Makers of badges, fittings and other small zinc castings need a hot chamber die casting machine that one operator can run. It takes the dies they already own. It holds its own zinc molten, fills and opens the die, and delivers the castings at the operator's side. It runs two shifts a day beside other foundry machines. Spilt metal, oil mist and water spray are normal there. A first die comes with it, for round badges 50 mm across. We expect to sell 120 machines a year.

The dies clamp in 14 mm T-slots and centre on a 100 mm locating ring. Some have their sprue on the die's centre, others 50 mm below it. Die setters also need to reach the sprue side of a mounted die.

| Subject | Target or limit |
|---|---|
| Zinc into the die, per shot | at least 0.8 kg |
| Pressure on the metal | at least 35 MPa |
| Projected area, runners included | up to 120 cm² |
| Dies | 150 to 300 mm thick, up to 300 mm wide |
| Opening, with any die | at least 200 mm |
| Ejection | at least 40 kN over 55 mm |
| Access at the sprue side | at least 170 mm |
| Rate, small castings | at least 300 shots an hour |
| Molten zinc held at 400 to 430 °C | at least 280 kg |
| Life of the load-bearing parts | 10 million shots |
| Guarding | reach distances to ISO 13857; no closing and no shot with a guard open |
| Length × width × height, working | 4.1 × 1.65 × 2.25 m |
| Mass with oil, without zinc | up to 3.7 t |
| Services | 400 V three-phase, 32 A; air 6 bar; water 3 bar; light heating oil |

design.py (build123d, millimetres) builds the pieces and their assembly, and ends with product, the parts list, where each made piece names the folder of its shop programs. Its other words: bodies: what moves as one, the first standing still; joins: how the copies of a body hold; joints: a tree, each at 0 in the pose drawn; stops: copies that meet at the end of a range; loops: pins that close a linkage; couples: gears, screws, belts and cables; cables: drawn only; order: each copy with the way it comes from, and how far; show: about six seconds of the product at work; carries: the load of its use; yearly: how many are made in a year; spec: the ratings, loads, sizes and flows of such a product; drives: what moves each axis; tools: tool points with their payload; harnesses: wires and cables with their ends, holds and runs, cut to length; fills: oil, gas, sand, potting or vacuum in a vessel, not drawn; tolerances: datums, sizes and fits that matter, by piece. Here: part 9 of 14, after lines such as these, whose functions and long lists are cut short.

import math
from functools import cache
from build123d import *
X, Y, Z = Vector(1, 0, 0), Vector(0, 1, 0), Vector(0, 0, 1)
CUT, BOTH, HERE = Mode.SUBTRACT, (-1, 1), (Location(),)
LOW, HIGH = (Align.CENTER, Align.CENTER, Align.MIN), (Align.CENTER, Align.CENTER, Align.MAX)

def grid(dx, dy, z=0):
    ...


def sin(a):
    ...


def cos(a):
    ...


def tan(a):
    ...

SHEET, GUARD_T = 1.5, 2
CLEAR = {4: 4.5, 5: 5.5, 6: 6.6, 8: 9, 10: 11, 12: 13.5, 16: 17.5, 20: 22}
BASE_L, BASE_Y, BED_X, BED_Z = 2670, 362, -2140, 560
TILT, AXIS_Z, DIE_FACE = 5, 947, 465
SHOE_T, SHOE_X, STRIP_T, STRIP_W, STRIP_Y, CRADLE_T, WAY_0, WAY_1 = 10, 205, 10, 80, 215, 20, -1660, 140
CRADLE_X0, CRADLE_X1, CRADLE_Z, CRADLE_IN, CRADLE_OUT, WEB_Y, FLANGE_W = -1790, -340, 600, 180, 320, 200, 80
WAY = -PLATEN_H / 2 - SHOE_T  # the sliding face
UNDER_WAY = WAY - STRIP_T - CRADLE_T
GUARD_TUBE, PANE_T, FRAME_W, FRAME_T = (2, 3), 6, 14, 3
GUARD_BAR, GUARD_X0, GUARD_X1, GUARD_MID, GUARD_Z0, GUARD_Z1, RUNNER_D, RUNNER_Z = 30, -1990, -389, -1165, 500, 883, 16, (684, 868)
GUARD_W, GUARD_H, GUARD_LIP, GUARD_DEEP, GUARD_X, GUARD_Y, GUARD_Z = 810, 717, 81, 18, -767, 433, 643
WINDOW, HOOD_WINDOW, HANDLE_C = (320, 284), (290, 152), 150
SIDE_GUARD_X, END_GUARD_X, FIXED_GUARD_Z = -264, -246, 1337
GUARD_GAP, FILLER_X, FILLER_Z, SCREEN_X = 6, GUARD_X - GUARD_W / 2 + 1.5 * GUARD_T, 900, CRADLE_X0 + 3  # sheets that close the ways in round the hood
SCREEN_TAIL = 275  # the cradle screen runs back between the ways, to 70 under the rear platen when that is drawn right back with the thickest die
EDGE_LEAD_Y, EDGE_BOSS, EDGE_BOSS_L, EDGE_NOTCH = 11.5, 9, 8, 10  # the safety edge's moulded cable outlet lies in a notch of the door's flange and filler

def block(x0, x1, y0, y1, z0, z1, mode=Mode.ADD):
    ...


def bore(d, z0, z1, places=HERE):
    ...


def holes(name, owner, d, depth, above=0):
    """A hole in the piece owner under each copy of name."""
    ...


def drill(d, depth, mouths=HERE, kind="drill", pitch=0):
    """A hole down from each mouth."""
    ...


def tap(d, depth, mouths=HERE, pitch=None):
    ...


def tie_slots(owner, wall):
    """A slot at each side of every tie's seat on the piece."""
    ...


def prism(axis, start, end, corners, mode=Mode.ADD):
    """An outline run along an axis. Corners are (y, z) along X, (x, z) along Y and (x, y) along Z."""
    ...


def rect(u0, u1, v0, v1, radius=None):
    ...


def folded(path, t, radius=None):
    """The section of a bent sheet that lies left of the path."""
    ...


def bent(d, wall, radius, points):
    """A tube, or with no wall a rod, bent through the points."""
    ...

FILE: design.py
def make_cradle_screen():  # closes the way under the rear platen over the clamp's whole travel
    step, top = [round(AXIS_Z - SCREEN_X * tan(TILT) + y / cos(TILT)) - CRADLE_Z - CRADLE_T for y in (UNDER_WAY - 2, WAY - STRIP_T - 1)]
    x, webs, flanges = GUARD_T / 2, WEB_Y - CRADLE_T / 2, WEB_Y - FLANGE_W / 2
    with BuildPart() as screen:
        prism(Y, -flanges, flanges, folded([(x, 0), (x, top), (x - SCREEN_TAIL * cos(TILT), top + SCREEN_TAIL * sin(TILT))], GUARD_T))
        block(-x, x, -webs, webs, 0, step)
    return screen.part


def window_frame(wide, high):
    with BuildPart() as frame:
        prism(Z, 0, FRAME_T, rect(-wide / 2 - FRAME_W, wide / 2 + FRAME_W, -high / 2 - FRAME_W, high / 2 + FRAME_W, 4))
        Box(wide, high, FRAME_T, align=LOW, mode=CUT)
        tap(4, FRAME_T, grid(wide + FRAME_W, high + FRAME_W, FRAME_T))
    return frame.part


def pane(wide, high):
    with BuildPart() as glass:
        Box(wide + 2 * FRAME_W + 8, high + 2 * FRAME_W + 8, PANE_T, align=LOW)
        drill(5, PANE_T, grid(wide + FRAME_W, high + FRAME_W, PANE_T))
    return glass.part


def make_door_window_frame():
    return window_frame(*WINDOW)


def make_door_pane():
    return pane(*WINDOW)


def make_hood_window_frame():
    return window_frame(*HOOD_WINDOW)


def make_hood_pane():
    return pane(*HOOD_WINDOW)


def make_name_plate():
    with BuildPart() as plate:
        prism(Z, 0, 1, rect(-172, 172, -66, 66, 4))
    return plate.part


def make_warning_plate():
    with BuildPart() as plate:
        prism(Z, 0, 1, rect(-56, 56, -32, 32, 4))
    return plate.part


def make_door_handle():
    with BuildPart() as handle:
        bent(18, 0, 14, [(0, -HANDLE_C / 2, 0), (0, -HANDLE_C / 2, 48), (0, HANDLE_C / 2, 48), (0, HANDLE_C / 2, 0)])
        bore(6, 0, 14, grid(0, HANDLE_C))
    return handle.part


def make_safety_edge():
    with BuildPart() as edge:
        prism(Z, -344, 344, [(0, -FRAME_T), (13, -FRAME_T, 6), (13, GUARD_DEEP - 2, 6), (0, GUARD_DEEP - 2)])
        prism(X, -EDGE_BOSS_L, 0, rect(EDGE_LEAD_Y - EDGE_BOSS / 2, EDGE_LEAD_Y + EDGE_BOSS / 2, -EDGE_BOSS / 2, EDGE_BOSS / 2, 3))
    return edge.part


def make_edge_strip():
    with BuildPart() as strip:
        block(-30, 0, -FRAME_T, 0, -264, 264)
        holes("Edge bolt", "Edge strip", CLEAR[10], FRAME_T)
    return strip.part


def make_side_guard():
    with BuildPart() as guard:
        block(-GUARD_BAR / 2, SIDE_GUARD_X - GUARD_X1, -GUARD_T / 2, GUARD_T / 2, 610 - FIXED_GUARD_Z, 0)
        holes("Side guard screw", "Side guard", CLEAR[6], GUARD_T)
        tie_slots("Side guard", GUARD_T)  # behind the door
    return guard.part


def make_nozzle_guard():
    y = BASE_Y - GUARD_T
    with BuildPart() as guard:
        prism(Z, -474, 0, folded([(-50, -y), (0, -y), (0, y), (-50, y)], GUARD_T))
        prism(X, -GUARD_T, 0, [(-352, -474), (352, -474), (352, -305, 20), (-352, -305, 20)], CUT)  # for nozzle and traverse rods
        tie_slots("Nozzle guard", GUARD_T)
    return guard.part
